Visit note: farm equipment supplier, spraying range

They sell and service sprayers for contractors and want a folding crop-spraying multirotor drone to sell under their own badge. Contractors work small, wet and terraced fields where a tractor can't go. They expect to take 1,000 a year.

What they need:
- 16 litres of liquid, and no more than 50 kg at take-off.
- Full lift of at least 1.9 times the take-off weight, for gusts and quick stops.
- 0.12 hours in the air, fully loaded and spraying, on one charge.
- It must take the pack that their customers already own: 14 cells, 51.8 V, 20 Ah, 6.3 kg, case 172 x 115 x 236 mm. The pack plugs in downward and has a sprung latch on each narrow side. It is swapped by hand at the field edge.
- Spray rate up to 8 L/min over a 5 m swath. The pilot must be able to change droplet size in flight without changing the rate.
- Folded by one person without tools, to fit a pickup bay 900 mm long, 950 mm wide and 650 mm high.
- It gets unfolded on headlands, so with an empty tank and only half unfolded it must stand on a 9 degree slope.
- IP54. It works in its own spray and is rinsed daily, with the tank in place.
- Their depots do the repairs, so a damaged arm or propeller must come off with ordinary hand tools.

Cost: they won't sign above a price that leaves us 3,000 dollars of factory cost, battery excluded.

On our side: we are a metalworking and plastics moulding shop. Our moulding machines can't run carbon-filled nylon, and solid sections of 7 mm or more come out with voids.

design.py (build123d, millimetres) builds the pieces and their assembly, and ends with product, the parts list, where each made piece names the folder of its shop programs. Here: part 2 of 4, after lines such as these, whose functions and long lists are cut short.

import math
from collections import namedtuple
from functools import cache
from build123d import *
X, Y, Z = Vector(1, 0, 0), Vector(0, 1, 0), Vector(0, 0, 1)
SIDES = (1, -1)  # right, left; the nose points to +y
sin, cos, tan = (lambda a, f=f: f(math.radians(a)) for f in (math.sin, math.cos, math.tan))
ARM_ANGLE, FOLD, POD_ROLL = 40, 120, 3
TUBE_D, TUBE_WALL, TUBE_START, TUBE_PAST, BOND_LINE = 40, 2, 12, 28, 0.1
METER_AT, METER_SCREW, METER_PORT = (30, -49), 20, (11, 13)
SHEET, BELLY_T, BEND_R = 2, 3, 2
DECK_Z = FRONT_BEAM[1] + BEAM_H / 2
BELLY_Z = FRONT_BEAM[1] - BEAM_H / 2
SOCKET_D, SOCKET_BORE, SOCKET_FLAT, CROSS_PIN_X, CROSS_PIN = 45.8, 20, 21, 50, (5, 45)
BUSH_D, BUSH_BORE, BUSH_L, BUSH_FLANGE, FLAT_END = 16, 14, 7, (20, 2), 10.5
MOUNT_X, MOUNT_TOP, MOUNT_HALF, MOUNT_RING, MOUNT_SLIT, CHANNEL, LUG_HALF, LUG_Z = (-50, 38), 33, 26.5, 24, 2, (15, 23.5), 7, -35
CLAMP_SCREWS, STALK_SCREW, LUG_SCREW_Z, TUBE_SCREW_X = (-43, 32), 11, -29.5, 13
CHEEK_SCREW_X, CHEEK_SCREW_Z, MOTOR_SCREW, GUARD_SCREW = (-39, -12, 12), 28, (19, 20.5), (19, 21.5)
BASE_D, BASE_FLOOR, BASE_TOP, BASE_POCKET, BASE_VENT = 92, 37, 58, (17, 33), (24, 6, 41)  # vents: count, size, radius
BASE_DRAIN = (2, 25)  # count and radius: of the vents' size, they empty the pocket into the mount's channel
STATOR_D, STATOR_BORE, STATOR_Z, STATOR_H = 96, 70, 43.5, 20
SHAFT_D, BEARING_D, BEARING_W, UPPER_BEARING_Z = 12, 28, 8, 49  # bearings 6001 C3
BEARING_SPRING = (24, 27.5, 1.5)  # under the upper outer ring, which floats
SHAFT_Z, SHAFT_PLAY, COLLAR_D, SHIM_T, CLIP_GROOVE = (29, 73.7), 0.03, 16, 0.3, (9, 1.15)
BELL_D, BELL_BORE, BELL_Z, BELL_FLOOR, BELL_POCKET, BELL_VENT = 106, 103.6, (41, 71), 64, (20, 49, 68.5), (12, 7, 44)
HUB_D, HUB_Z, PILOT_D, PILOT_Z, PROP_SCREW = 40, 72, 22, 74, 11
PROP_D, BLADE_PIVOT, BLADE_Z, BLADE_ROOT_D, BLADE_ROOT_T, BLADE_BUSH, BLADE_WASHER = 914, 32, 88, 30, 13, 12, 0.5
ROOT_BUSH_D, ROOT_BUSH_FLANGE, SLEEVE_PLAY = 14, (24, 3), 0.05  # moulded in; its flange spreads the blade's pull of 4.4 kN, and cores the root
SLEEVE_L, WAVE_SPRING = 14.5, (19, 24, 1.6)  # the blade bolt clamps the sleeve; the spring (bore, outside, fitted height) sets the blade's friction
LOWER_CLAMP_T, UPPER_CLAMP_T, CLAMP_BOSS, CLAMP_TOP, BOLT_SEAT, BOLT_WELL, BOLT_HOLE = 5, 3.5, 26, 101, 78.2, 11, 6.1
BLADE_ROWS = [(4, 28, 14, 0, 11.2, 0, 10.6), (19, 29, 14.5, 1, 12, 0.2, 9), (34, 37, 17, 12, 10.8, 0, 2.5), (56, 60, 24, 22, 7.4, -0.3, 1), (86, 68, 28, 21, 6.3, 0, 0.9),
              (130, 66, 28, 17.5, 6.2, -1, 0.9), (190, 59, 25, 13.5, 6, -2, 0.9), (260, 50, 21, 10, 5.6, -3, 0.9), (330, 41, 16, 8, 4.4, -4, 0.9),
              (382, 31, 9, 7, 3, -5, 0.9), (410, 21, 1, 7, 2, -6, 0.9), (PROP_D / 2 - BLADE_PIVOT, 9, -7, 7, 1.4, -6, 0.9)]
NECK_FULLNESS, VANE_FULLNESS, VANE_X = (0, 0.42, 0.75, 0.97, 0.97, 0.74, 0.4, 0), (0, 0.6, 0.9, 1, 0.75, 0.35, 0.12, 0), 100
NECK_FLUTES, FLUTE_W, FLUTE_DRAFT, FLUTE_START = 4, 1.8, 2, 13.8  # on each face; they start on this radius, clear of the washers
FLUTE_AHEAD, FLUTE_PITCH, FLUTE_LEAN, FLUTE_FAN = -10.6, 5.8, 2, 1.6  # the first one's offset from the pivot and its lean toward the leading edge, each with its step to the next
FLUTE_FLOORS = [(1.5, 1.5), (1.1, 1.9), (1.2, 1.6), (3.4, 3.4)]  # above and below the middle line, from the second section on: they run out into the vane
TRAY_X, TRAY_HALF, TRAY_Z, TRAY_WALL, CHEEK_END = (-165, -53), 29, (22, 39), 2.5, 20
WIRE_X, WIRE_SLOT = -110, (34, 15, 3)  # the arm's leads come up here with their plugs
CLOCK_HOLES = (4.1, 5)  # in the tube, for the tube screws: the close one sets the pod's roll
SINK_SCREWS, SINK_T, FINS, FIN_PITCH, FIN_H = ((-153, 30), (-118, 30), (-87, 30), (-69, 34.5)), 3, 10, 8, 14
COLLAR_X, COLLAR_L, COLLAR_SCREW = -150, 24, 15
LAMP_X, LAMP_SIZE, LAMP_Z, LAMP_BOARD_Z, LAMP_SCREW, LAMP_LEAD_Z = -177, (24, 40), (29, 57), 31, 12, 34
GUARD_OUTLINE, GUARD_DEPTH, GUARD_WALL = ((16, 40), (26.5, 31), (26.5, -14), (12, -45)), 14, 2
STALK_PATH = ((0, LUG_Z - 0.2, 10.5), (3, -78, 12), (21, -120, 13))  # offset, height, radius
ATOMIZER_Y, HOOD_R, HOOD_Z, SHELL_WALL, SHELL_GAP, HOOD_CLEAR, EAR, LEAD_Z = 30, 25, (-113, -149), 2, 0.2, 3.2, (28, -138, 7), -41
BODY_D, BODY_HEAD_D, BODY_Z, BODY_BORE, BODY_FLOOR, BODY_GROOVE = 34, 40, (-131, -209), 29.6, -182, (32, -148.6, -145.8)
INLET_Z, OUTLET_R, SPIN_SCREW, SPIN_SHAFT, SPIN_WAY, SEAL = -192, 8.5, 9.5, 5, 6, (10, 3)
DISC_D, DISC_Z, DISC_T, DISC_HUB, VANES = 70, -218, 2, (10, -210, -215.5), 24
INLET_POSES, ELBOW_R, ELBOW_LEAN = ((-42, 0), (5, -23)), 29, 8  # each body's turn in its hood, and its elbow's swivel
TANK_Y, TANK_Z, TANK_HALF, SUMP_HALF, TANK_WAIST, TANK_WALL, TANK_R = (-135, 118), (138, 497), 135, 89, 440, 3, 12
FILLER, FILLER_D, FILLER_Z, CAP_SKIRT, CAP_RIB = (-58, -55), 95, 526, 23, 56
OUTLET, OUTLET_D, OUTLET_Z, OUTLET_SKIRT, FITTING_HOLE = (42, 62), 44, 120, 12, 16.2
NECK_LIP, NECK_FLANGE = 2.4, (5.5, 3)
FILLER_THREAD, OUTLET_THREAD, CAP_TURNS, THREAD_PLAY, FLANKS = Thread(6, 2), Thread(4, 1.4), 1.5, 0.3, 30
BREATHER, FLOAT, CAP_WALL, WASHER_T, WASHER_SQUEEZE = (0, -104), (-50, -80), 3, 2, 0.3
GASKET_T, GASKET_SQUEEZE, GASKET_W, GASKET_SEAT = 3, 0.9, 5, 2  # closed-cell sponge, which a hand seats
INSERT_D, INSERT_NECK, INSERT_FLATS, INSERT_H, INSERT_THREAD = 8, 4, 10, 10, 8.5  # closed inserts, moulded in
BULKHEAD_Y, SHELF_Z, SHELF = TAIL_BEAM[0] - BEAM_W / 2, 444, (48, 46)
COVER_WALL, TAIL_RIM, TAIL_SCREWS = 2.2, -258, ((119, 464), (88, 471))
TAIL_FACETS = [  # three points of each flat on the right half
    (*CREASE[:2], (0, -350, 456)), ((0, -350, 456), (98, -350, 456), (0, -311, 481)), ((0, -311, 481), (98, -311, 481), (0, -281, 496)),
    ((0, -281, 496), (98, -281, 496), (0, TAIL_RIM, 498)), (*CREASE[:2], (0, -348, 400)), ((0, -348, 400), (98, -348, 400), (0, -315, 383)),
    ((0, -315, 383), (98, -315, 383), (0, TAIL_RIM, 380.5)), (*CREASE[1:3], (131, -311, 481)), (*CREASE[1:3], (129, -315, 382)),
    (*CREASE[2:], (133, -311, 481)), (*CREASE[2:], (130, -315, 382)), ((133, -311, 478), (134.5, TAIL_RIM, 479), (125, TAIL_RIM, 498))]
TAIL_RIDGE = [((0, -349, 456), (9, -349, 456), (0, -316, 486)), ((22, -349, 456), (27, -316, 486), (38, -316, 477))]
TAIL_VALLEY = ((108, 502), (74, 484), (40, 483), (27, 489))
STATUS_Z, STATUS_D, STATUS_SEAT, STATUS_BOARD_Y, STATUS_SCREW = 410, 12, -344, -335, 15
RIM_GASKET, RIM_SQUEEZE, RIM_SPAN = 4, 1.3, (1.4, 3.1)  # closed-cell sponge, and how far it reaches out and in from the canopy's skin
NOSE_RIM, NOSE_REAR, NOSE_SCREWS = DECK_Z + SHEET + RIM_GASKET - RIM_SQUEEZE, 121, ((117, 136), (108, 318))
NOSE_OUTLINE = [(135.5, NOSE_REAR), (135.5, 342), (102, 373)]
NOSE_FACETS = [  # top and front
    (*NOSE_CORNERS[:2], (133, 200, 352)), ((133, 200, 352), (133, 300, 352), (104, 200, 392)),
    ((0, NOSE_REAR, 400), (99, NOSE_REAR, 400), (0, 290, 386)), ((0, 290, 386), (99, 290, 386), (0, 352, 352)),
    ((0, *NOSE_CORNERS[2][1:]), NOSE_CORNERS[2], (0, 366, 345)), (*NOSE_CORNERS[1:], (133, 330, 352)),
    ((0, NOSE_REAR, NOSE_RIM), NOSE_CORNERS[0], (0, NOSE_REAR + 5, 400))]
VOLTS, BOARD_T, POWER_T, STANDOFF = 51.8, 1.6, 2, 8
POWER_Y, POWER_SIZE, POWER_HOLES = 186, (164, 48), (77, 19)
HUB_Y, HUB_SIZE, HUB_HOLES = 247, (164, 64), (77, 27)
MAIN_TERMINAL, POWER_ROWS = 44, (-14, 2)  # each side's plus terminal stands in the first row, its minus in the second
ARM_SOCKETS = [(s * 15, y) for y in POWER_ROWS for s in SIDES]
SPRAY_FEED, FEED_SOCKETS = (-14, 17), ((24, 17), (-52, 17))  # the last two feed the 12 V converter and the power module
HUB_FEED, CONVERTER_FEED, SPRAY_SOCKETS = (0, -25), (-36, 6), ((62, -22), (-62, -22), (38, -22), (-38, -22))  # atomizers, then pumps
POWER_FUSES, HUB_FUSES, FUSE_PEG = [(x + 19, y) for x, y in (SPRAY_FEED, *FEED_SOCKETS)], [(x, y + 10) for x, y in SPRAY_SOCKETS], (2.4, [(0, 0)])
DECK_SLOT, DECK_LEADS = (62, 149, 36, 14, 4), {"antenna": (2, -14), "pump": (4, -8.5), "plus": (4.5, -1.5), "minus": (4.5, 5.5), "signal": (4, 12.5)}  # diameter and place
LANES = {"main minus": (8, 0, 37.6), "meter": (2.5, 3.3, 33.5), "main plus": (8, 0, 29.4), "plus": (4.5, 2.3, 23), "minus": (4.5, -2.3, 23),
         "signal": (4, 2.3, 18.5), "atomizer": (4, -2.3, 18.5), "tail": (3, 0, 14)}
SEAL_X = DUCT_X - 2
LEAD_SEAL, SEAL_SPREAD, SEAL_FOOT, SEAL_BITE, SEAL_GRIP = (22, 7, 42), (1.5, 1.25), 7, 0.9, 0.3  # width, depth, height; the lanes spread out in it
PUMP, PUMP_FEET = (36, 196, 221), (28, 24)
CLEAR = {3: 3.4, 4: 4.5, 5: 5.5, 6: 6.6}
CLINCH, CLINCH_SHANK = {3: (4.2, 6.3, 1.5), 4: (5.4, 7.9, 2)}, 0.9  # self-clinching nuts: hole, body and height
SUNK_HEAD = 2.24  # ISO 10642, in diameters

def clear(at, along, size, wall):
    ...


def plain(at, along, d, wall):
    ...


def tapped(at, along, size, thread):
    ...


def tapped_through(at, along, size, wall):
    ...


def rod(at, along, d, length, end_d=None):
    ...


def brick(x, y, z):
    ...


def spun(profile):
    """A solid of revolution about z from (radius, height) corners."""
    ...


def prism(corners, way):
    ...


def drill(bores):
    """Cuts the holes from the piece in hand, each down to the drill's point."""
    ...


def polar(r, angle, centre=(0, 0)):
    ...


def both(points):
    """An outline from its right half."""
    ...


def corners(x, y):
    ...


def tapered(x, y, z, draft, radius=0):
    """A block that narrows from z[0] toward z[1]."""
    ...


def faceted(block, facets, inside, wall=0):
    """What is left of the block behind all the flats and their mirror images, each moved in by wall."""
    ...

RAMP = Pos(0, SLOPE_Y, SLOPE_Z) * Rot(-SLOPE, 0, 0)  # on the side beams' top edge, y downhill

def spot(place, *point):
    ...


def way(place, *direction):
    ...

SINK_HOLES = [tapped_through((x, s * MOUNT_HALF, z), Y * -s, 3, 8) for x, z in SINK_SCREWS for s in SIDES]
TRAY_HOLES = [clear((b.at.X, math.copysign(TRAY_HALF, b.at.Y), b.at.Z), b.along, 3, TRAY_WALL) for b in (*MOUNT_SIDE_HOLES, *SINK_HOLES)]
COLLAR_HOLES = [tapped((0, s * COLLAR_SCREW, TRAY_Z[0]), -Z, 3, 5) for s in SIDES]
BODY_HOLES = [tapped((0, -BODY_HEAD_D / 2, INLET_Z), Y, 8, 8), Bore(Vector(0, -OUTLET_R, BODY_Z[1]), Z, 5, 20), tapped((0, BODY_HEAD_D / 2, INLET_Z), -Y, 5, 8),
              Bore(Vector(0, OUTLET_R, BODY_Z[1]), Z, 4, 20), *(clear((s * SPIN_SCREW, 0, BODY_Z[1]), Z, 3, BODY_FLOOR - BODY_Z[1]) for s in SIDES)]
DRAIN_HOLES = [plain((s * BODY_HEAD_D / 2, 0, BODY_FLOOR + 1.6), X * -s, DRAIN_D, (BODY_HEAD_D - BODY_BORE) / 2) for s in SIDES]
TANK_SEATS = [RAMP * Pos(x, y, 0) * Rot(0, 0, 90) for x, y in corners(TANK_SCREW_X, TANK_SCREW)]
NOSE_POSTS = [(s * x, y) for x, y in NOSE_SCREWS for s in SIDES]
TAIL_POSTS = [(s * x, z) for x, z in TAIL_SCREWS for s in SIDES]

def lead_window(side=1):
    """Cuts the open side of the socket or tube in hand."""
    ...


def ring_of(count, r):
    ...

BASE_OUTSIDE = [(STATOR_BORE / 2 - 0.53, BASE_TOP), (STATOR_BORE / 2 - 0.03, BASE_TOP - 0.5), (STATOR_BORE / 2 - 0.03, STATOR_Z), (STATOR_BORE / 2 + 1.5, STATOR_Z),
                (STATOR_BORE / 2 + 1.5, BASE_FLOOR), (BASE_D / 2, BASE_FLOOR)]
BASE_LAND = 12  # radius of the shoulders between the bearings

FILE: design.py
BEARING_SEAT, FLOATING_SEAT, JOURNAL = BEARING_D - 0.01, BEARING_D + 0.01, SHAFT_D + 0.005  # the middles of M7, H7 and k5
SPRING_SEAT_Z = UPPER_BEARING_Z - BEARING_SPRING[2]


def make_motor_base():
    r, upper = BEARING_SEAT / 2, FLOATING_SEAT / 2
    with BuildPart() as base:
        with BuildSketch(Plane.XZ):
            Polygon(*[*BASE_OUTSIDE, (BASE_D / 2, MOUNT_TOP), (r + 0.5, MOUNT_TOP), (r, MOUNT_TOP + 0.5), (r, MOUNT_TOP + BEARING_W), (BASE_LAND, MOUNT_TOP + BEARING_W),
                      (BASE_LAND, SPRING_SEAT_Z), (upper, SPRING_SEAT_Z), (upper, BASE_TOP - 0.5), (upper + 0.5, BASE_TOP)][::-1], align=None)
        revolve()
        with BuildSketch(Plane.XY.offset(BASE_FLOOR)):
            Circle(BASE_POCKET[1])
            Circle(BASE_POCKET[0], mode=Mode.SUBTRACT)
        extrude(amount=BASE_TOP, mode=Mode.SUBTRACT)
        drill([*(plain((*at, MOUNT_TOP), Z, BASE_VENT[1], 4) for at in (*ring_of(*BASE_VENT[::2]), *ring_of(*BASE_DRAIN))), *(clear((*at, MOUNT_TOP), Z, 4, 4) for at in corners(*MOTOR_SCREW))])
    return base.part


CLIP_Z = MOUNT_TOP - SHIM_T - CLIP_GROOVE[1]


def make_motor_shaft():
    r, seat_r, (low, high), seat_z = JOURNAL / 2, (SHAFT_D - SHAFT_PLAY) / 2, SHAFT_Z, UPPER_BEARING_Z + BEARING_W
    with BuildPart() as shaft:
        with BuildSketch(Plane.XZ):
            Polygon((0, low), (r - 0.5, low), (r, low + 0.5), (r, CLIP_Z), (CLIP_GROOVE[0] / 2, CLIP_Z), (CLIP_GROOVE[0] / 2, CLIP_Z + CLIP_GROOVE[1]), (r, CLIP_Z + CLIP_GROOVE[1]),
                    (r, seat_z), (COLLAR_D / 2, seat_z), (COLLAR_D / 2, BELL_FLOOR), (seat_r, BELL_FLOOR), (seat_r, high - 0.5), (seat_r - 0.5, high), (0, high), align=None)
        revolve()
        drill([SHAFT_HOLE])
    return shaft.part


SHAFT_HOLE = tapped((0, 0, SHAFT_Z[1]), -Z, 6, 12)
BELL_OUTSIDE = [(PILOT_D / 2 - 0.53, PILOT_Z), (PILOT_D / 2 - 0.03, PILOT_Z - 0.5), (PILOT_D / 2 - 0.03, HUB_Z), (HUB_D / 2, HUB_Z), (HUB_D / 2 + 1, BELL_Z[1]),
                (BELL_D / 2 - 0.8, BELL_Z[1]), (BELL_D / 2, BELL_Z[1] - 0.8)]


def make_motor_bell():
    r = SHAFT_D / 2
    with BuildPart() as bell:
        with BuildSketch(Plane.XZ):
            Polygon(*[*BELL_OUTSIDE, (BELL_D / 2, BELL_Z[0]), (BELL_BORE / 2 + 0.4, BELL_Z[0]), (BELL_BORE / 2, BELL_Z[0] + 0.4), (BELL_BORE / 2, BELL_FLOOR),
                      (r + 0.5, BELL_FLOOR), (r, BELL_FLOOR + 0.5), (r, PILOT_Z)][::-1], align=None)
        revolve()
        with BuildSketch(Plane.XY.offset(BELL_FLOOR)):  # room for the windings
            Circle(BELL_POCKET[1])
            Circle(BELL_POCKET[0], mode=Mode.SUBTRACT)
        extrude(amount=BELL_POCKET[2] - BELL_FLOOR, mode=Mode.SUBTRACT)
        drill([*(plain((*at, BELL_Z[1]), -Z, BELL_VENT[1], 3) for at in ring_of(*BELL_VENT[::2])), *(tapped_through((*at, HUB_Z), -Z, 4, 8) for at in corners(PROP_SCREW, PROP_SCREW))])
    return bell.part


BLADE_ROOF = BLADE_Z + BLADE_ROOT_T / 2 + BLADE_WASHER
BLADE_FLOOR = BLADE_ROOF - SLEEVE_L
SPRING_FLOOR, SPRING_PILOT = BLADE_Z - BLADE_ROOT_T / 2 - BLADE_WASHER - WAVE_SPRING[2], WAVE_SPRING[0] - 0.6
BOLT_SPOTS = [(s * BLADE_PIVOT, 0) for s in SIDES]


def lower_clamp_plan():
    with BuildSketch() as plan:
        SlotCenterToCenter(2 * BLADE_PIVOT, CLAMP_BOSS)
        Circle(HUB_D / 2 + 1)
        fillet(plan.vertices().filter_by(lambda v: 10 < abs(v.X) < 20), 8)
    return plan.sketch


def make_lower_clamp():
    with BuildPart() as clamp:
        extrude(Pos(0, 0, HUB_Z) * lower_clamp_plan(), amount=LOWER_CLAMP_T)
        for at in BOLT_SPOTS:
            add(rod((*at, HUB_Z), Z, CLAMP_BOSS, SPRING_FLOOR - HUB_Z))
            add(rod((*at, SPRING_FLOOR), Z, SPRING_PILOT, BLADE_FLOOR - SPRING_FLOOR))
            add(rod((*at, HUB_Z), Z, BOLT_WELL, BOLT_SEAT - HUB_Z), mode=Mode.SUBTRACT)
        add(rod((0, 0, HUB_Z), Z, PILOT_D, LOWER_CLAMP_T), mode=Mode.SUBTRACT)
        drill([*(plain((*at, HUB_Z), Z, BOLT_HOLE, 12) for at in BOLT_SPOTS), *(clear((*at, HUB_Z), Z, 4, LOWER_CLAMP_T) for at in corners(PROP_SCREW, PROP_SCREW))])
    return clamp.part


def upper_clamp_plan():
    with BuildSketch() as plan:
        Rectangle(2 * BLADE_PIVOT, 12)
        with Locations(*BOLT_SPOTS):
            Circle(CLAMP_BOSS / 2)
        fillet(plan.vertices().filter_by(lambda v: abs(v.X) < BLADE_PIVOT and abs(v.Y) > 1), 8)
    return plan.sketch


def make_upper_clamp():
    with BuildPart() as clamp:
        extrude(Pos(0, 0, CLAMP_TOP) * upper_clamp_plan(), amount=-UPPER_CLAMP_T)
        for at in BOLT_SPOTS:
            add(rod((*at, BLADE_ROOF), Z, CLAMP_BOSS, CLAMP_TOP - BLADE_ROOF))
        drill(tapped_through((*at, BLADE_ROOF), Z, 6, CLAMP_TOP - BLADE_ROOF) for at in BOLT_SPOTS)
    return clamp.part


def camber(row, spin, share):
    """A point of a blade section's middle line; share runs from the leading edge (0) to the trailing edge (1)."""
    x, chord, lead, pitch, _, droop, _ = row
    y = lead - chord * share
    return Vector(x, spin * y, droop + y * tan(pitch) + chord * min(pitch, 8) / 50 * share * (1 - share))


def airfoil(row, spin):
    shares = (0, 0.03, 0.1, 0.22, 0.4, 0.6, 0.8, 1)
    fullness = NECK_FULLNESS if row[0] < VANE_X else VANE_FULLNESS
    thickest, _, edge = row[4:]
    upper, lower = ([camber(row, spin, s) + Z * k * (edge + (thickest - edge) * f) / 2 for s, f in zip(shares, fullness)] for k in SIDES)
    skin = lambda points: Edge.make_spline(points, parameters=[s ** 0.7 for s in shares])
    return Wire([skin(upper), Edge.make_line(upper[-1], lower[-1]), skin(lower), Edge.make_line(lower[0], upper[0])])


def flute_section():
    """A round floor at the origin, and drafted flanks that open toward +y."""
    flank = polar(FLUTE_W / 2, -FLUTE_DRAFT, (0, FLUTE_W / 2))
    mouth = polar(BLADE_ROOT_T / 2, 90 - FLUTE_DRAFT, flank)
    with BuildSketch() as section:
        with BuildLine():
            ThreePointArc(flank, (0, 0), (-flank[0], flank[1]))
            Polyline(flank, mouth, (-mouth[0], mouth[1]), (-flank[0], flank[1]))
        make_face()
    return section.face()


def neck_flute(spin, side, k):
    """Straight in plan, with a round inner end; its floor follows the neck's twist."""
    ahead, lean = FLUTE_AHEAD + k * FLUTE_PITCH, FLUTE_LEAN + k * FLUTE_FAN
    way, floor = Vector(cos(lean), spin * sin(lean)), []
    for row, (above, below) in zip(BLADE_ROWS[1:], FLUTE_FLOORS):
        x, chord, lead = row[:3]
        y = ahead / cos(lean) + x * tan(lean)
        floor.append(camber(row, spin, (lead - y) / chord) + Z * (above if side > 0 else -below))
    start = floor[0] + way * (math.sqrt(FLUTE_START ** 2 - ahead ** 2) - floor[0].dot(way))
    section, planes = flute_section(), [Plane(at, x_dir=Z.cross(way) * side, z_dir=way) for at in (start, *floor)]
    with BuildPart() as flute:
        loft([plane * section for plane in planes])
        revolve(planes[0] * section.split(Plane.YZ), Axis(start, Z * side), 180)
    return flute.part


def root_bush_outside():
    with BuildPart() as bush:
        Cylinder(ROOT_BUSH_D / 2, BLADE_ROOT_T)
        Cylinder(ROOT_BUSH_FLANGE[0] / 2, ROOT_BUSH_FLANGE[1])
    return bush.part


def make_root_bush():
    with BuildPart() as bush:
        add(root_bush_outside())
        Hole(BLADE_BUSH / 2)
    return bush.part


def blade_outside(spin):
    r, h = BLADE_ROOT_D / 2, BLADE_ROOT_T / 2
    with BuildPart() as vane:
        add(Solid.make_loft([airfoil(row, spin) for row in BLADE_ROWS]))
        with BuildSketch(Plane.XZ):
            Polygon((0, -h), (r - 3, -h), (r - 0.1, 0.6 - h), (r, 0), (r - 0.1, h - 0.6), (r - 3, h), (0, h), align=None)
        revolve()
        add([neck_flute(spin, side, k) for side in SIDES for k in range(NECK_FLUTES)], mode=Mode.SUBTRACT)
        for k in SIDES:  # a flat for the gate
            split(bisect_by=Plane((0.3 - r, 0, 0), z_dir=(1, 0, -k * tan(0.6))))
    return vane.part


def blade(spin):
    with BuildPart() as vane:
        add(blade_outside(spin))
        add(root_bush_outside(), mode=Mode.SUBTRACT)
    return vane.part


def make_left_hand_blade():
    return blade(-1)


def make_right_hand_blade():
    return blade(1)


def collar_section():
    with BuildSketch(Plane.YZ) as section:
        Circle(TUBE_D / 2 + 3)
        Polygon(*both([(22, 6), (20, TRAY_Z[0])]), align=None)
        with Locations((0, TRAY_Z[0] + 5)):
            Rectangle(60, 10, mode=Mode.SUBTRACT)
        Circle(TUBE_D / 2 + 0.15, mode=Mode.SUBTRACT)
    return section.sketch


def make_controller_collar():
    with BuildPart() as collar:
        extrude(collar_section(), amount=COLLAR_L / 2, both=True)
        drill(COLLAR_HOLES)
    return collar.part


TRAY_FLOOR = TRAY_Z[0] + 2
LAMP_SPAN = (LAMP_X - LAMP_SIZE[0] / 2, LAMP_X + LAMP_SIZE[0] / 2), (-LAMP_SIZE[1] / 2, LAMP_SIZE[1] / 2)
LAMP_POSTS = [(LAMP_X, s * LAMP_SCREW) for s in SIDES]
PILOT = {2.9: 2.4, 4.2: 3.4}  # cored holes for tapping screws


def inset(span, by):
    return span[0] + by, span[1] - by


def tray_moulding():
    low, high = TRAY_Z
    wide = (-TRAY_HALF, TRAY_HALF)
    with BuildPart() as tray:
        add(tapered((TRAY_X[0], CHEEK_END), wide, TRAY_Z, 0.6, 3))
        add(tapered((LAMP_SPAN[0][0], TRAY_X[0] + 2), LAMP_SPAN[1], (low, LAMP_Z[0]), 1, 4))
        add(tapered((TRAY_X[0] + TRAY_WALL, CHEEK_END + 5), inset(wide, TRAY_WALL), (TRAY_FLOOR, high + 1), -0.6, 1), mode=Mode.SUBTRACT)
        add(brick((TRAY_X[1] + 2, CHEEK_END + 1), inset(wide, TRAY_WALL), (low, TRAY_FLOOR)), mode=Mode.SUBTRACT)
        add(tapered((TRAY_X[1], CHEEK_END + 5), (-40, 40), (MOUNT_TOP - 0.3, high + 1), -3), mode=Mode.SUBTRACT)  # the cheeks pass under the motor
        add(tapered((LAMP_SPAN[0][0] + 2, TRAY_X[0] - 0.01), inset(LAMP_SPAN[1], 2), (TRAY_FLOOR, LAMP_Z[0] + 1), -1, 2), mode=Mode.SUBTRACT)
        add(tapered((TRAY_X[0] - 1, TRAY_X[0] + 4), (-2, 2), (LAMP_LEAD_Z - 2, high + 1), -3), mode=Mode.SUBTRACT)
        add(tapered((LAMP_SPAN[0][0] - 1, LAMP_SPAN[0][0] + 3), (-3, 3), (LAMP_Z[0] - 0.6, LAMP_Z[0] + 1), -3), mode=Mode.SUBTRACT)  # vent, and room for the lens's gate
        for at in LAMP_POSTS:
            add(rod((*at, TRAY_FLOOR), Z, 6.6, LAMP_BOARD_Z - TRAY_FLOOR, 6.3))
            add(rod((*at, low), Z, 3.2, LAMP_BOARD_Z - low, 3.4), mode=Mode.SUBTRACT)
        with BuildSketch(Pos(WIRE_X, 0, low)):
            RectangleRounded(*WIRE_SLOT)
        extrude(amount=TRAY_FLOOR - low, mode=Mode.SUBTRACT)
        with Locations(*((COLLAR_X, s * COLLAR_SCREW, TRAY_FLOOR) for s in SIDES)):
            Hole(CLEAR[3] / 2, 3)
    return tray.part


def make_controller_tray():
    with BuildPart() as tray:
        add(tray_moulding())
        drill(TRAY_HOLES)
    return tray.part


def sink_casting():
    low, high = TRAY_Z[1], TRAY_Z[1] + SINK_T
    with BuildPart() as sink:
        add(tapered((TRAY_X[0] + 0.2, TRAY_X[1] - 1), (-TRAY_HALF, TRAY_HALF), (low, high), 3, 3))
        for k in range(FINS):
            x = TRAY_X[0] + 4 + k * FIN_PITCH
            add(tapered((x - 1.4, x + 1.4), (2 - TRAY_HALF, TRAY_HALF - 2), (high, high + FIN_H), 2.5))
        fillet(sink.edges().filter_by(lambda e: abs(e.center().Z - high) < 0.01 and e.length > 53.5 and e.length < 54.5), 0.8)
        for x, z in SINK_SCREWS:
            for s in SIDES:
                add(tapered((x - 3.7, x + 3.7), sorted((s * 20, s * (MOUNT_HALF + 0.1))), (low, z - 3.5), 1.5, 1.5))
    return sink.part


def make_heat_sink():
    with BuildPart() as sink:
        add(sink_casting())
        drill(SINK_HOLES)
    return sink.part


def lens_skin():
    with BuildPart() as skin:
        add(tapered(inset(LAMP_SPAN[0], 0.2), inset(LAMP_SPAN[1], 0.2), (LAMP_Z[0] + 0.2, LAMP_Z[1]), 3, 5))
        fillet(skin.edges().group_by(Axis.Z)[-1], 3)
    return skin.part


def make_lamp_lens():
    foot, roof = LAMP_BOARD_Z + BOARD_T, LAMP_Z[1] - 1.8
    with BuildPart() as lens:
        add(lens_skin())
        add(tapered(inset(LAMP_SPAN[0], 2), inset(LAMP_SPAN[1], 2), (LAMP_Z[0], roof), 3, 3.2), mode=Mode.SUBTRACT)
        add(tapered((LAMP_X + 5, LAMP_X + 15), (-2.2, 2.2), (LAMP_Z[0], LAMP_LEAD_Z + 2), 3), mode=Mode.SUBTRACT)
        for at in LAMP_POSTS:
            add(rod((*at, foot), Z, 5.8, roof - foot + 0.5, 6.3))
            add(rod((*at, foot), Z, PILOT[2.9] + 0.1, roof - foot, PILOT[2.9] - 0.3), mode=Mode.SUBTRACT)
    return lens.part


def board(size, holes, *leads, thickness=BOARD_T):
    with BuildPart() as pcb:
        with BuildSketch():
            RectangleRounded(*size, 2)
            for spots, d, pins in ((holes, 3.2, [(0, 0)]), *leads):
                with Locations(*spots), Locations(*pins):
                    Circle(d / 2, mode=Mode.SUBTRACT)
        extrude(amount=thickness)
    return pcb.part


LAMP_BOARD = (18, 34), [(0, s * LAMP_SCREW) for s in SIDES]


def make_lamp_board():
    return board(*LAMP_BOARD)


def guard_body(wall):
    """z points outward along the arm, y up."""
    lean = lambda a, b: ((*a, 0), (*b, 0), (a[0] - (a[1] - b[1]) / math.dist(a, b), a[1] + (a[0] - b[0]) / math.dist(a, b), GUARD_DEPTH))
    rim = [(0, GUARD_OUTLINE[0][1]), *GUARD_OUTLINE, (0, GUARD_OUTLINE[-1][1])]
    facets = [*(lean(a, b) for a, b in zip(rim, rim[1:])), ((0, 0, GUARD_DEPTH), (9, 0, GUARD_DEPTH), (0, 9, GUARD_DEPTH)),
              ((0, 29, GUARD_DEPTH), (9, 29, GUARD_DEPTH), (0, 40, GUARD_DEPTH - 4)), ((22.5, 0, GUARD_DEPTH), (22.5, 9, GUARD_DEPTH), (26.5, 0, GUARD_DEPTH - 3))]
    return faceted(brick((-40, 40), (-60, 60), (-bool(wall), 30)), facets, (0, 0, 5), wall)


def guard_skin():
    with BuildPart() as skin:
        add(guard_body(0))
        for s in SIDES:
            add(rod((s * GUARD_SCREW[0], GUARD_SCREW[1], GUARD_WALL), Z, 6.4, GUARD_DEPTH, 7), mode=Mode.SUBTRACT)
    return skin.part


def make_pod_guard():
    with BuildPart() as guard:
        add(guard_body(0))
        add(guard_body(GUARD_WALL), mode=Mode.SUBTRACT)
        for s in SIDES:
            add(rod((s * GUARD_SCREW[0], GUARD_SCREW[1], 0), Z, 11.4, GUARD_DEPTH, 11.8))
            add(rod((s * GUARD_SCREW[0], GUARD_SCREW[1], 0), Z, CLEAR[3], GUARD_WALL), mode=Mode.SUBTRACT)
        add(guard_skin(), mode=Mode.INTERSECT)
        add(tapered((-40, 40), (MOUNT_TOP - 0.6, 50), (0, 5), 3), mode=Mode.SUBTRACT)  # clears the motor's base
        add(prism([(-40, -20, 0), (-40, -32, 4), (-40, -50, 4), (-40, -50, 0)], X * 80), mode=Mode.SUBTRACT)
        add(tapered((-5.5, 5.5), (-50, -40), (0, GUARD_DEPTH - GUARD_WALL - 0.5), 3), mode=Mode.SUBTRACT)  # the hose leaves here
    return guard.part


# ================================================================ Atomizers
def stalk_body(wall):
    top, low = HOOD_Z
    hood = [(0, top - wall), (19 - wall / 2, top - 2 - wall), (HOOD_R - wall, top - 8 - wall / 2), (HOOD_R - wall, low + 5 + wall / 2), (22 - wall / 2, low + 1.4 + wall), (0, low - 1.6 + wall)]
    rows = [(0, STALK_PATH[0][1] + 1, STALK_PATH[0][2]), *STALK_PATH[1:]]
    stem = Solid.make_loft([Wire.make_circle(r - wall, Plane((0, y, z), x_dir=Y, z_dir=Z)) for y, z, r in rows], ruled=True)
    return stem.fuse(Pos(0, ATOMIZER_Y, 0) * Rot(0, 0, 90) * spun(hood))


def stalk_skin():
    """The outside of the half that lies toward +x."""
    ear, ear_z, ear_l = EAR
    with BuildPart() as skin:
        add(stalk_body(0))
        split(bisect_by=Plane((0, 0, STALK_PATH[0][1]), z_dir=(-sin(3), 0, -cos(3))))
        split(bisect_by=Plane.YZ)
        for s in SIDES:
            fork = [(0, -24.2), (23, -25), (23, -33), (9, -46), (0, -47)]
            add(Solid.make_loft([Wire.make_polygon([(x, s * (y + k * x * tan(0.6)), z) for x, z in fork]) for y, k in ((LUG_HALF, 1), (LUG_HALF + 3.8, -1))], ruled=True))
            add(rod((0, ATOMIZER_Y + s * ear, ear_z), X, 7.4, ear_l, 7))
    return skin.part


def stalk_moulding(hole):
    ear, ear_z, ear_l = EAR
    with BuildPart() as shell:
        add(stalk_skin())
        add(stalk_body(SHELL_WALL), mode=Mode.SUBTRACT)
        add(Pos(0, ATOMIZER_Y, 0) * Rot(0, 0, 90) * spun([(BODY_D / 2, -135.4), (HOOD_R - 1, -135.8), (HOOD_R - 1, -133.4), (BODY_D / 2, -133.8)]))  # steadies the body
        split(bisect_by=Plane.YZ.offset(SHELL_GAP))
        add(rod((0, ATOMIZER_Y, HOOD_Z[1] - 3), Z, BODY_GROOVE[0], 8), mode=Mode.SUBTRACT)
        add(rod((0, 0, LEAD_Z), X, 7, 15, 6.5), mode=Mode.SUBTRACT)
        add(prism([(0, 2.5, LEAD_Z), (15, 2.3, LEAD_Z), (15, -2.3, LEAD_Z), (0, -2.5, LEAD_Z)], Z * 8), mode=Mode.SUBTRACT)  # the lead is laid in from above
        for s in SIDES:
            add(rod((0, ATOMIZER_Y + s * ear, ear_z), X, hole + 0.07, ear_l, hole - 0.07), mode=Mode.SUBTRACT)
    return shell.part


def stalk_holes(side):
    return [clear((side * STALK_SCREW, -LUG_HALF - 4, LUG_SCREW_Z), Y, 3, 2 * LUG_HALF + 8)]


def make_stalk_shell():
    with BuildPart() as shell:
        add(stalk_moulding(HOOD_CLEAR))
        drill(stalk_holes(1))
    return shell.part


def make_stalk_cover():
    with BuildPart() as shell:
        add(mirror(stalk_moulding(PILOT[2.9]), Plane.YZ, mode=Mode.PRIVATE))
        drill(stalk_holes(-1))
    return shell.part


BODY_OUTSIDE = [(BODY_D / 2 - 0.5, BODY_Z[0]), (BODY_D / 2, BODY_Z[0] - 0.5), (BODY_D / 2, BODY_FLOOR + 1), (BODY_HEAD_D / 2, BODY_FLOOR - 2), (BODY_HEAD_D / 2, INLET_Z - 8)]
BODY_TIP = (BODY_HEAD_D / 2 - 2, BODY_Z[1])


def make_atomizer_body():
    groove, low, high = BODY_GROOVE
    with BuildPart() as body:
        with BuildSketch(Plane.XZ):
            Polygon(*[*BODY_OUTSIDE, BODY_TIP, (SPIN_WAY / 2, BODY_Z[1]), (SPIN_WAY / 2, BODY_FLOOR - SEAL[1]), (SEAL[0] / 2, BODY_FLOOR - SEAL[1]), (SEAL[0] / 2, BODY_FLOOR),
                      (BODY_BORE / 2, BODY_FLOOR), (BODY_BORE / 2, BODY_Z[0] - 0.5), (BODY_BORE / 2 + 0.5, BODY_Z[0])][::-1], align=None)
            with Locations((groove / 2, low)):
                Rectangle(3, high - low, align=Align.MIN, mode=Mode.SUBTRACT)
        revolve()
        drill([*BODY_HOLES, *DRAIN_HOLES])
    return body.part

def make_spray_disc():
    hub, hub_top, shaft_end = DISC_HUB
    floor, r = DISC_Z + DISC_T, DISC_D / 2
    with BuildPart() as disc:
        with BuildSketch(Plane.XZ):
            Polygon((CLEAR[3] / 2, DISC_Z), (r, DISC_Z), (r - 0.2, floor), (hub / 2, floor), (hub / 2 - 0.2, hub_top), (CLEAR[3] / 2, hub_top), align=None)
        revolve()
        with BuildSketch(Plane.XY.offset(floor)):  # curved vanes
            with PolarLocations(0, VANES):
                SlotArc(Edge.make_three_point_arc((15, 0), (25, 2), (32.5, 7.5)), 1.2, mode=Mode.ADD)
        extrude(amount=2.6)
        with BuildSketch(Plane.XY.offset(shaft_end)):  # D-bore for the shaft's flat
            Circle(SPIN_SHAFT / 2 + 0.03)
            with Locations((SPIN_SHAFT / 2 + 0.63, 0)):
                Rectangle(2, SPIN_SHAFT, mode=Mode.SUBTRACT)
        extrude(amount=hub_top - shaft_end, taper=-0.5, mode=Mode.SUBTRACT)
    return disc.part


# ================================================================ Tank
def tank_body(wall):
    (rear, front), (low, high) = TANK_Y, TANK_Z
    level = lambda z: ((0, 0, z), (9, 0, z), (0, 9, z))
    ends = lambda y, z, less: ((0, y, TANK_WAIST), (9, y, TANK_WAIST), (0, y - math.copysign(less, y), z))
    sides = lambda x, z0, z1, less: ((x, 0, z0), (x, 9, z0), (x - less, 0, z1))
    facets = [level(low), level(high), *(ends(y, z, less) for y in (rear, front) for z, less in ((low, 6), (high, 6))), sides(TANK_HALF, TANK_WAIST, low, 8), sides(TANK_HALF, TANK_WAIST, high, 13)]
    solid = faceted(brick((-200, 200), (-200, 200), (100, 550)), facets, (0, 0, 300), wall)
    notch = faceted(brick((0, 200), (-200, 200), (100, 550)), [[tuple(spot(RAMP, x, y, 0)) for x, y in ((0, 0), (9, 0), (0, 9))]], (0, 0, 300), -wall)
    notch = notch.split(Plane((SUMP_HALF - wall, 0, 410), z_dir=(cos(1.1), 0, -sin(1.1))))
    solid = solid.cut(notch, notch.mirror(Plane.YZ)).solid()
    hollow = solid.edges().filter_by(lambda e: 80 < abs(e.center().X) < 95 and e.center().Z > 350 and e.length > 200)
    with BuildPart() as body:
        add(solid.fillet(6 + wall, hollow))
        fillet(body.edges().filter_by(lambda e: not (80 < abs(e.center().X) < 100 and e.center().Z > 350 and e.center().Z < 430 and e.length > 200)), TANK_R - wall)
    return body.part


TANK_PORTS = [((*FILLER, TANK_Z[1]), -Z, FILLER_D - 2), ((*OUTLET, TANK_Z[0]), Z, OUTLET_D - 2)]
TANK_HOLES = [plain((*BREATHER, TANK_Z[1]), -Z, 12, TANK_WALL), plain((*FLOAT, TANK_Z[0]), Z, 12, TANK_WALL)]


def insert_outside():
    """Its hexagon head keeps it from turning and from pulling out."""
    return rod((0, 0, 0), Z, INSERT_D, INSERT_NECK).fuse(hexagon(INSERT_FLATS, INSERT_NECK, INSERT_H))


def tank_moulding():
    with BuildPart() as skin:  # the wall runs unbroken over each insert
        add(hexagon(INSERT_FLATS, 0, INSERT_H))
        offset(amount=TANK_WALL)
    with BuildPart() as tank:
        add(tank_body(0))
        add(tank_body(TANK_WALL).cut(*(at * skin.part for at in TANK_SEATS)), mode=Mode.SUBTRACT)
        add([at * insert_outside() for at in TANK_SEATS], mode=Mode.SUBTRACT)
    return tank.part


def make_tank():
    with BuildPart() as tank:
        add(tank_moulding())
        for at, inward, d in TANK_PORTS:
            add(rod(at, inward, d, TANK_WALL + 1), mode=Mode.SUBTRACT)
        drill(TANK_HOLES)
    return tank.part


FILLER_NECK, OUTLET_NECK = (FILLER_D, FILLER_Z - TANK_Z[1], CAP_SKIRT, FILLER_THREAD), (OUTLET_D, TANK_Z[0] - OUTLET_Z, OUTLET_SKIRT, OUTLET_THREAD)
GASKET_SEATED = GASKET_T - GASKET_SQUEEZE


def neck_thread_span(d, height, skirt, thread):
    """Where the thread begins, under the plain pilot that squares the cap up, and where it ends."""
    mouth = height + GASKET_SEATED - skirt
    return mouth + thread.depth + CAP_TURNS * thread.pitch, mouth


def cap_thread_span(skirt, thread):
    """From the plain mouth to the relief."""
    return thread.depth - skirt, -GASKET_SEAT - thread.pitch


def groove_floor(thread, depth):
    """The groove's width so far under the crest; the flanks have their play."""
    return round(thread.pitch / 2 + THREAD_PLAY - (2 * depth - thread.depth) * tan(FLANKS / 2), 1)


def cut_thread(thread, crest, root, low, turns):
    """Cuts a right-hand groove from the piece in hand, upward from this height."""
    out, half = math.copysign(0.3, crest - root), groove_floor(thread, abs(crest - root)) / 2
    wide = half + abs(crest + out - root) * tan(FLANKS / 2)
    section = Face(Wire.make_polygon([(root, 0, -half), (crest + out, 0, -wide), (crest + out, 0, wide), (root, 0, half)]))
    turn = Solid.sweep(section, Edge.make_helix(thread.pitch, thread.pitch, root), is_frenet=True)
    for k in range(turns):
        add(Pos(0, 0, low + k * thread.pitch) * turn, mode=Mode.SUBTRACT)


def neck_outside(d, height, skirt, thread):
    pilot, start = d / 2 - thread.depth - THREAD_PLAY, neck_thread_span(d, height, skirt, thread)[0]
    return [(pilot - 0.4, height), (pilot, height - 0.4), (pilot, start + 0.6), (d / 2, start), (d / 2, NECK_FLANGE[1])]


def neck(d, height, skirt, thread, stock=0):
    """A spin-weld neck; z = 0 lies on the tank's skin. stock is what the lathe takes off at the flange."""
    r, (reach, thick) = d / 2, NECK_FLANGE
    bore = r - thread.depth - THREAD_PLAY - NECK_LIP
    outside = [(r + stock / 3, height), (r + stock, thick)] if stock else neck_outside(d, height, skirt, thread)
    with BuildPart() as ring:
        with BuildSketch(Plane.XZ):
            Polygon((bore + 0.4, -TANK_WALL), (r - 1.3, -TANK_WALL), (r - 1.1, 0), (r + reach, 0), (r + reach, thick), *outside[::-1], (bore, height), align=None)
        revolve()
        if not stock:
            cut_thread(thread, r, r - thread.depth - THREAD_PLAY / 2, neck_thread_span(d, height, skirt, thread)[1], math.ceil(CAP_TURNS + 1))
    return ring.part


def make_filler_neck():
    return neck(*FILLER_NECK)


def make_outlet_neck():
    return neck(*OUTLET_NECK)


def cap_skin(neck, skirt, ribs, rib_r):
    """A screw cap with its mouth down; the underside of its top lies at z = 0."""
    r = neck / 2 + CAP_WALL
    with BuildPart() as skin:
        with BuildSketch(Plane.XZ) as half:
            Polygon((0, -skirt), (r + 0.3, -skirt), (r - 0.3, CAP_WALL), (0, CAP_WALL), align=None)
            fillet(half.vertices().sort_by(Axis.X)[2], 2.5)
        revolve()
        with PolarLocations(0, ribs):
            add(tapered((r - 1, rib_r), (-1.4, 1.4), (-skirt, 0), 1))
    return skin.part


FILLER_CAP, OUTLET_CAP = (FILLER_D, CAP_SKIRT, 18, CAP_RIB), (OUTLET_D, OUTLET_SKIRT, 12, OUTLET_D / 2 + 5)


def gasket_d(d, thread):
    return d - 2 * thread.depth - THREAD_PLAY


def cap_ridge(d, skirt, thread):
    (low, high), crest, wall = cap_thread_span(skirt, thread), d / 2 - thread.depth, d / 2 + 1
    with BuildPart() as ridge:
        add(spun([(crest, low), (wall, low), (wall, high), (crest, high)]))
        cut_thread(thread, crest, (d + THREAD_PLAY) / 2, -skirt - thread.pitch / 2, math.ceil(skirt / thread.pitch))
    return ridge.part


def screw_cap(sizes, thread, hole=0, threaded=True):
    d, skirt = sizes[:2]
    bore = gasket_d(d, thread) - 0.2
    with BuildPart() as cap:
        add(cap_skin(*sizes))
        add(rod((0, 0, 0), -Z, bore, skirt, bore + skirt * tan(1.1)), mode=Mode.SUBTRACT)
        if threaded:
            add(rod((0, 0, -GASKET_SEAT), -Z, d + 2 * THREAD_PLAY, skirt), mode=Mode.SUBTRACT)
            add(cap_ridge(d, skirt, thread))
        if hole:
            with Locations((0, 0, CAP_WALL)):
                Hole(hole / 2, CAP_WALL + 1)
    return cap.part


def make_filler_cap():
    return screw_cap(FILLER_CAP, FILLER_THREAD)


def make_outlet_cover():
    return screw_cap(OUTLET_CAP, OUTLET_THREAD, FITTING_HOLE)


def gasket(outside):
    with BuildPart() as ring:
        with BuildSketch():
            Circle(outside / 2)
            Circle(outside / 2 - GASKET_W, mode=Mode.SUBTRACT)
        extrude(amount=GASKET_T)
    return ring.part


def make_filler_gasket():
    return gasket(gasket_d(FILLER_D, FILLER_THREAD))


def make_outlet_gasket():
    return gasket(gasket_d(OUTLET_D, OUTLET_THREAD))


# ================================================================ Canopies
@cache
def tail_body(wall):
    solid = faceted(brick((-150, 150), (-380, TAIL_RIM + bool(wall)), (360, 520)), TAIL_FACETS, (0, -300, 430), wall)
    valley = prism([(x, TAIL_RIM + 2, z - 1.1 * wall) for x, z in both([*TAIL_VALLEY[::-1], (TAIL_VALLEY[0][0], 520)])], Vector(0, -110, -5.8))
    ridge = faceted(brick((-70, 70), (-348 + wall, -285), (452, 495)), TAIL_RIDGE, (0, -310, 450), wall)
    return solid.fuse(ridge).cut(valley).solid()


def make_tail_canopy():
    post_y = BULKHEAD_Y - SHEET
    with BuildPart() as canopy:
        add(tail_body(0))
        add(tail_body(COVER_WALL), mode=Mode.SUBTRACT)
        posts = [(x, post_y, z, 4.2, 8.4) for x, z in TAIL_POSTS] + [(s * STATUS_SCREW, STATUS_BOARD_Y, STATUS_Z, 2.9, 5.8) for s in SIDES]
        for x, y, z, screw, d in posts:
            add(rod((x, y, z), -Y, d, 60, d + 1.2) & tail_body(COVER_WALL / 2))
            add(rod((x, y, z), -Y, PILOT[screw] + 0.1, 45, PILOT[screw] - 0.7) & tail_body(COVER_WALL + 0.01), mode=Mode.SUBTRACT)
        add(rod((0, STATUS_SEAT, STATUS_Z), -Y, STATUS_D + 4, 12, STATUS_D + 4.4) & tail_body(COVER_WALL / 2))
        add(rod((0, STATUS_SEAT, STATUS_Z), -Y, STATUS_D + 0.3, 12, STATUS_D), mode=Mode.SUBTRACT)
        add(prism([(x, y, 440) for x, y in both([(93, TAIL_RIM + 1), (91, -276)])], Z * 80), mode=Mode.SUBTRACT)  # the battery's way
        add(prism([(x, y, 370) for x, y in both([(127.5, TAIL_RIM + 1), (126.5, post_y - 1)])], Z * 18), mode=Mode.SUBTRACT)  # the frame's way
    return canopy.part


def make_status_lens():
    with BuildPart() as lens:
        with BuildSketch(Plane.XZ):
            with BuildLine():
                r = STATUS_D / 2
                Polyline((r - 0.05, 6), (r + 0.05, 0), (r + 2, 0), (r + 2, -1.5), (r - 1.6, -1.5), (r - 1.8, 5.5), (0, 6.7), (0, 8.5))
                RadiusArc((0, 8.5), (r - 0.05, 6), 8.5)
            make_face()
        revolve()
    return lens.part


STATUS_BOARD = (40, 16), [(s * STATUS_SCREW, 0) for s in SIDES]


def make_status_board():
    return board(*STATUS_BOARD)


@cache
def nose_body(wall):
    return faceted(brick((-150, 150), (100, 400), (NOSE_RIM - bool(wall), 420)), NOSE_FACETS, (0, 240, 330), wall)


DECK_TOP, NOSE_SHOULDER = DECK_Z + SHEET, 6
WELL_FLOOR = DECK_Z + CLINCH_SHANK + NOSE_SHOULDER  # the screws seat on their nuts, which sets the gasket's squeeze


def nose_skin():
    with BuildPart() as skin:
        add(nose_body(0))
        for at in NOSE_POSTS:
            add(rod((*at, WELL_FLOOR), Z, 10, 100, 12), mode=Mode.SUBTRACT)
    return skin.part


def make_nose_canopy():
    with BuildPart() as canopy:
        add(nose_body(0))
        add(nose_body(COVER_WALL), mode=Mode.SUBTRACT)
        for at in NOSE_POSTS:  # screw wells
            add(rod((*at, NOSE_RIM), Z, 14, 100, 16) & nose_body(COVER_WALL / 2))
            add(rod((*at, WELL_FLOOR), Z, 10, 100, 12), mode=Mode.SUBTRACT)
            add(rod((*at, NOSE_RIM), Z, 6, WELL_FLOOR - NOSE_RIM), mode=Mode.SUBTRACT)
        for s in SIDES:  # for the seals of the ducts' leads
            add(prism([(s * SEAL_X + x, NOSE_REAR - 2, NOSE_RIM + z) for x, z in seal_outline(-SEAL_BITE)], Y * 10), mode=Mode.SUBTRACT)
    return canopy.part


def rim_gasket_plan():
    with BuildSketch() as bay:
        Polygon(*both(NOSE_OUTLINE), align=None)
        offset(amount=-RIM_SPAN[1])
        for x, y in NOSE_POSTS:  # tongues under the screw wells and the lead seals
            with Locations((x + math.copysign(20, x), y)):
                SlotCenterToCenter(40, 14, mode=Mode.SUBTRACT)
        with Locations(*((s * SEAL_X, NOSE_REAR) for s in SIDES)):
            Rectangle(LEAD_SEAL[0], 2 * LEAD_SEAL[1] - 2, mode=Mode.SUBTRACT)
    with BuildSketch() as plan:
        Polygon(*both(NOSE_OUTLINE), align=None)
        offset(amount=RIM_SPAN[0])
        add(bay.sketch, mode=Mode.SUBTRACT)
        with Locations(*NOSE_POSTS):
            Circle(2.5, mode=Mode.SUBTRACT)
    return plan.sketch


def make_canopy_gasket():
    with BuildPart() as frame:
        extrude(rim_gasket_plan(), amount=RIM_GASKET)
    return frame.part


def seal_outline(more=0):
    half, top = LEAD_SEAL[0] / 2 + more, LEAD_SEAL[2] + more
    return both([(half, 0), (half - top * tan(3), top)])


def seal_spot(lane):
    _, across, depth = LANES[lane]
    return across * SEAL_SPREAD[0], SEAL_FOOT + (LANES["main minus"][2] - depth) * SEAL_SPREAD[1]


def make_lead_seal():  # each hole is slit to the edge, and the leads are laid in with their plugs on
    with BuildPart() as seal:
        with BuildSketch(Plane.XZ):
            Polygon(*seal_outline(), align=None)
        extrude(amount=LEAD_SEAL[1] / 2, both=True, taper=1)
        for lane, (d, *_) in LANES.items():
            with Locations(Plane.XZ * Pos(*seal_spot(lane))):
                Hole((d - SEAL_GRIP) / 2)
    return seal.part


def make_deck_seal():  # slit like the lead seal
    length, width, corner = DECK_SLOT[2:]
    with BuildPart() as seal:
        for more, height in ((2, 2), (SEAL_BITE, -SHEET - 3)):
            with BuildSketch():
                RectangleRounded(length + 2 * more, width + 2 * more, corner + more)
            extrude(amount=height, taper=4)
        for d, x in DECK_LEADS.values():
            with Locations((x, 0)):
                Hole((d - SEAL_GRIP) / 2)
    return seal.part


XT90_PINS, XT60_PINS, XT30_PINS = ((d, [(half, 0), (-half, 0)]) for d, half in ((6, 5.5), (4.5, 3.6), (1.8, 2.5)))
TERMINAL_PINS, TERMINAL_SIZE = (1.6, [(2.54 * i, 2.54 * j) for i in range(-2, 3) for j in range(-2, 3)]), (13, 10)
TERMINAL_SPOTS = [(s * MAIN_TERMINAL, y) for s in SIDES for y in POWER_ROWS]


def make_power_board():
    return board(POWER_SIZE, corners(*POWER_HOLES), (ARM_SOCKETS, *XT90_PINS), ([SPRAY_FEED], *XT60_PINS), (FEED_SOCKETS, *XT30_PINS), (TERMINAL_SPOTS, *TERMINAL_PINS), (POWER_FUSES, *FUSE_PEG),
                 thickness=POWER_T)


def make_hub_board():
    return board(HUB_SIZE, corners(*HUB_HOLES), ([HUB_FEED], *XT60_PINS), ([CONVERTER_FEED], *XT30_PINS), (HUB_FUSES, *FUSE_PEG))


# ================================================================ Bought parts, to their catalogue sizes
def turned(profile, *cuts):
    with BuildPart() as piece:
        add(spun(profile))
        for cut in cuts:
            add(cut, mode=Mode.SUBTRACT)
    return piece.part


def built(solids, cuts=()):
    with BuildPart() as piece:
        add(list(solids))
        if cuts:
            add(list(cuts), mode=Mode.SUBTRACT)
    return piece.part


def hexagon(flats, low, high):
    return prism([(*polar(flats / 2 / cos(30), 60 * k), low) for k in range(6)], Z * (high - low))


def shank(d, length):
    return [(0, -length), (0.38 * d, -length), (d / 2, 0.12 * d - length), (d / 2, 0)]


def make_cap_screw(d, length):  # ISO 4762
    r = {3: 5.5, 4: 7, 5: 8.5, 6: 10}[d] / 2
    return turned([*shank(d, length), (r, 0), (r, 0.9 * d), (0.9 * r, d), (0, d)], hexagon({3: 2.5, 4: 3, 5: 4, 6: 5}[d], 0.45 * d, d))


def make_button_screw(d, length):  # ISO 7380
    r, h = {3: 5.7, 4: 7.6, 5: 9.5, 6: 10.5}[d] / 2, 0.55 * d
    return turned([*shank(d, length), (r, 0), (r, 0.15 * h), (0.8 * r, 0.6 * h), (0.5 * r, h), (0, h)], hexagon({3: 2, 4: 2.5, 5: 3, 6: 4}[d], 0.3 * h, h))


def make_sunk_screw(d, length):  # ISO 10642
    r = SUNK_HEAD * d / 2
    return turned([*shank(d, length)[:-1], (d / 2, d / 2 - r), (r, 0), (0, 0)], hexagon(4, -0.4 * d, 0))


def make_dowel(d, length):  # ISO 2338
    return turned([(0, 0), (0.4 * d, 0), (d / 2, 0.1 * d), (d / 2, length - 0.1 * d), (0.4 * d, length), (0, length)])


def make_tapping_screw(d, length):
    r, h = {2.9: (2.75, 2.4), 4.2: (4, 3.5)}[d]
    return turned([(0, -length), (0.1 * d, -length), (d / 2, 0.8 * d - length), (d / 2, 0), (r, 0), (r, 0.58 * h), (0.65 * r, h), (0, h)])


def make_shoulder_screw(d, length, thread, thread_l, head, head_h):
    """The origin lies on the shoulder's seat."""
    return turned([*shank(thread, thread_l), (d / 2 - 0.02, 0), (d / 2 - 0.02, length), (head / 2, length), (head / 2, length + head_h), (0, length + head_h)],
                  hexagon(5 if d > 8 else 3, length + 0.6, length + head_h))


def make_ring(bore, outside, height):
    return turned([(bore / 2, 0), (outside / 2, 0), (outside / 2, height), (bore / 2, height)])


def make_wave_spring(bore, outside, height, strip=0.4, waves=3, preload=0.2):  # one open turn; its crests stand a little into what they press
    rise = lambda a: (height + preload - strip) * (1 - cos(waves * a)) / 2
    edges = [Edge.make_spline([(*polar(d / 2, a), rise(a)) for a in range(5, 360, 10)]) for d in (bore, outside)]
    return Solid.extrude(Face.make_surface_from_curves(*edges), Z * strip)


def make_disc_spring(bore, outside, thickness, height, preload=0.2):  # its inner rim stands a little into the head that it presses
    top = height + preload
    return turned([(outside / 2, 0), (outside / 2, thickness), (bore / 2, top), (bore / 2, top - thickness)])


def make_nut(d, flats, body, height):
    return built([hexagon(flats, 0, body), rod((0, 0, 0), Z, 0.9 * flats, height)], [rod((0, 0, 0), Z, d, height)])


def make_e_clip():  # DIN 6799 9
    return built([rod((0, 0, 0), Z, 18.5, 1.1)], [rod((0, 0, 0), Z, CLIP_GROOVE[0], 1.1), brick((0, 10), (-3.8, 3.8), (0, 1.1))])


def make_pivot_bush():
    flange_d, t = BUSH_FLANGE
    return turned([(BUSH_BORE / 2 + 0.01, -t), (flange_d / 2, -t), (flange_d / 2, 0), (BUSH_D / 2 + 0.02, 0), (BUSH_D / 2 + 0.02, BUSH_L - t), (BUSH_BORE / 2 + 0.01, BUSH_L - t)])


def make_arm_tube(arm):
    """Cut in one jig, so that the cross pin and the close hole for the tube screw give the pod its roll."""
    pod = Pos(arm.length, 0, 0) * Rot(-arm.hand * POD_ROLL, 0, 0)
    with BuildPart() as tube:
        with BuildSketch(Plane.YZ.offset(TUBE_START)):
            Circle(TUBE_D / 2)
            Circle(TUBE_D / 2 - TUBE_WALL, mode=Mode.SUBTRACT)
        extrude(amount=arm.length + TUBE_PAST - TUBE_START)
        with BuildSketch(pod * Pos(WIRE_X, 0, 0)):
            RectangleRounded(*WIRE_SLOT)
        extrude(amount=TUBE_D, mode=Mode.SUBTRACT)
        lead_window(arm.hand)
        drill([plain((CROSS_PIN_X, -TUBE_D / 2, 0), Y, CROSS_PIN[0] + 0.1, TUBE_D),
               *(plain(spot(pod, TUBE_SCREW_X, s * TUBE_D / 2, 0), way(pod, 0, -s, 0), d, TUBE_WALL) for s, d in zip(SIDES, CLOCK_HOLES))])
    return tube.part


def make_stator():
    r, top = STATOR_D / 2, STATOR_Z + STATOR_H
    with BuildPart() as stator:
        with BuildSketch(Plane.XY.offset(STATOR_Z)):
            Circle(r)
            Circle(STATOR_BORE / 2, mode=Mode.SUBTRACT)
            with PolarLocations(r, 36):
                Rectangle(3, 2, mode=Mode.SUBTRACT)
        extrude(amount=STATOR_H)
        add(spun([(38, STATOR_Z), (39.5, STATOR_Z - 3.5), (44.5, STATOR_Z - 3.5), (46, STATOR_Z), (46, top), (44.5, top + 3.5), (39.5, top + 3.5), (38, top)]))  # windings
    return stator.part


def make_magnet_ring():
    with BuildPart() as ring:
        with BuildSketch(Plane.XY.offset(BELL_FLOOR)):
            Circle(BELL_BORE / 2 - 0.03)
            Circle(STATOR_D / 2 + 0.5, mode=Mode.SUBTRACT)
            with PolarLocations(STATOR_D / 2 + 1.2, 42):
                Rectangle(2, 1.2, mode=Mode.SUBTRACT)
        extrude(amount=-STATOR_H - 1)
    return ring.part


ESC_X, ESC_Z, ESC_HALF, ESC_SOCKET_Z = (-154, -80), (26, TRAY_Z[1]), 19.5, 32


def make_speed_controller():
    return built([brick(ESC_X, (-ESC_HALF, ESC_HALF), ESC_Z)], [brick((WIRE_X - WIRE_SLOT[0] / 2, WIRE_X + WIRE_SLOT[0] / 2), (-WIRE_SLOT[1] / 2, WIRE_SLOT[1] / 2), (ESC_Z[0], ESC_SOCKET_Z))])


SPINNER_TOP = BODY_FLOOR + 36


def make_atomizer_motor():
    return turned([(3, BODY_FLOOR), (14, BODY_FLOOR), (14, SPINNER_TOP), (0, SPINNER_TOP), (0, SPINNER_TOP - 8), (SPIN_SHAFT / 2 + 0.02, SPINNER_TOP - 8), (SPIN_SHAFT / 2 + 0.02, SPINNER_TOP - 12),
                   (6.5, SPINNER_TOP - 12), (6.5, BODY_FLOOR + 5), (SPIN_SHAFT / 2 + 0.02, BODY_FLOOR + 5), (SPIN_SHAFT / 2 + 0.02, BODY_FLOOR + 1), (3, BODY_FLOOR + 1)],
                  *(rod((s * SPIN_SCREW, 0, BODY_FLOOR), Z, 3, 6) for s in SIDES))


def make_atomizer_rotor():
    r, end = SPIN_SHAFT / 2, DISC_HUB[2]
    return turned([(0, end), (r, end), (r, BODY_FLOOR + 5.1), (6.2, BODY_FLOOR + 5.1), (6.2, SPINNER_TOP - 12.1), (r, SPINNER_TOP - 12.1), (r, SPINNER_TOP - 8.5), (0, SPINNER_TOP - 8.5)],
                  brick((r - 0.4, 4), (-3, 3), (end, DISC_HUB[1] + 0.5)), rod((0, 0, end), Z, 3, 7))


COLLET = 7.7  # a push-in fitting bites into its 8 mm hose


def make_inlet_elbow():
    up, neck = way(Rot(ELBOW_LEAN, 0, 0), 0, 0, 1), ELBOW_R - BODY_HEAD_D / 2
    return built([Solid.make_sphere(6.6), rod((0, 0, 0), Y, 11, neck - 0.1), rod((0, 0, 0), Y, 8, neck + 6), rod((0, 0, 0), up, 13, 14)],
                 [rod(up * 4, up, COLLET, 11), rod((0, 0, 0), up, 5, 5), rod((0, -2, 0), Y, 4.6, neck + 9)])


VALVE_Z = (32, 64)  # along the inlet, from the elbow's middle


def make_drip_valve():
    low, high = VALVE_Z
    return turned([(COLLET / 2, low), (7, low), (8.5, low + 2), (8.5, low + 16), (6.5, low + 18), (6.5, high), (4, high), (4, high - 8), (2.5, high - 8), (2.5, low + 9), (COLLET / 2, low + 9)])


def make_bleed_valve():
    return turned([(0, -32), (6, -32), (10, -27), (10, -8), (6, 0), (COLLET / 2, 0), (COLLET / 2, -8), (0, -8)])


def make_flow_meter(side):
    out, up = METER_PORT
    return built([brick((0, side * 20), (-14, 14), (-6, 22)), brick((0, side * 2.5), (-METER_SCREW - 5, METER_SCREW + 5), (-5, 5)), rod((side * out, -24, up), Y, 13, 48)],
                 [rod((side * out, -24, up), Y, 8, 48), *(rod((0, s * METER_SCREW, 0), X * side, CLEAR[4], 3) for s in SIDES)])


def make_bleed_tee():
    return built([rod((0, -26, 0), Y, 8, 12), rod((0, -16, 0), Y, 13, 34), rod((0, 0, 0), -Z, 12.6, 18)], [rod((0, -26, 0), Y, 5, 44), rod((0, 8, 0), Y, 8, 10), rod((0, 0, 0), -Z, 4.6, 18), rod((0, 0, -10), -Z, COLLET, 8)])


def make_bleed_hose():
    start, end, down = spot(TEES[0], 0, 0, -10), spot(BLEEDS[0], 0, 0, -8), way(RAMP, 0, 0, -1)
    with BuildPart() as hose:
        with BuildLine() as path:
            FilletPolyline(start, start + down * 40, end + Z * 60, end, radius=60)
        with BuildSketch(Plane(start, z_dir=down)):
            Circle(4)
            Circle(2.5, mode=Mode.SUBTRACT)
        sweep(path=path.wire())
    return hose.part


PUMP_TOP, PUMP_FOOT_T, PUMP_PORT_Y = BELLY_Z - BELLY_T - PUMP[2], 3, -38


def make_pump(side):
    fx, fy = PUMP_FEET
    return built([rod((0, -15, 0), Y, 45, 75), tapered((-23, 23), (-58, -14), (-23, PUMP_TOP - PUMP_FOOT_T), 0, 6), brick((-fx - 5, fx + 5), (-fy - 5, fy + 5), (PUMP_TOP - PUMP_FOOT_T, PUMP_TOP)),
                  brick((-12, 12), (-10, fy), (15, PUMP_TOP - PUMP_FOOT_T)), rod((0, PUMP_PORT_Y, -20), -Z, 17, 18), rod((0, PUMP_PORT_Y, 0), X * side, 13, 34)],
                 [rod((0, 0, 0), Y, 26, 44), rod((0, -20, 0), Y, 6.04, 80), rod((0, PUMP_PORT_Y, 2), -Z, 8, 40), rod((0, PUMP_PORT_Y, 0), X * side, 6, 34),
                  rod((0, PUMP_PORT_Y, -27), -Z, 12, 11), rod((side * 24, PUMP_PORT_Y, 0), X * side, 8, 10),
                  *(rod((x, y, PUMP_TOP - PUMP_FOOT_T), Z, CLEAR[4], 4) for x, y in corners(fx, fy))])


def make_pump_rotor():
    return built([rod((0, 0.1, 0), Y, 25, 43.8), rod((0, -19, 0), Y, 6, 78)])


SEATED = WASHER_T - WASHER_SQUEEZE  # every sealing washer is squeezed 15%
COVER_Z = OUTLET_Z - GASKET_SEATED
PORT_X, PORT_Z, PORT_END = 9, -12, 26


def make_strainer():
    """It screws on the outlet fitting as its nut; the mesh in its windows is left out."""
    return turned([(8, 0), (14, 0), (14, 52), (0, 52), (0, 51), (12.5, 51), (12.5, 10), (8, 10)], *(brick((-20, 20), (-5, 5), (z, z + 10)) for z in (20, 36)))
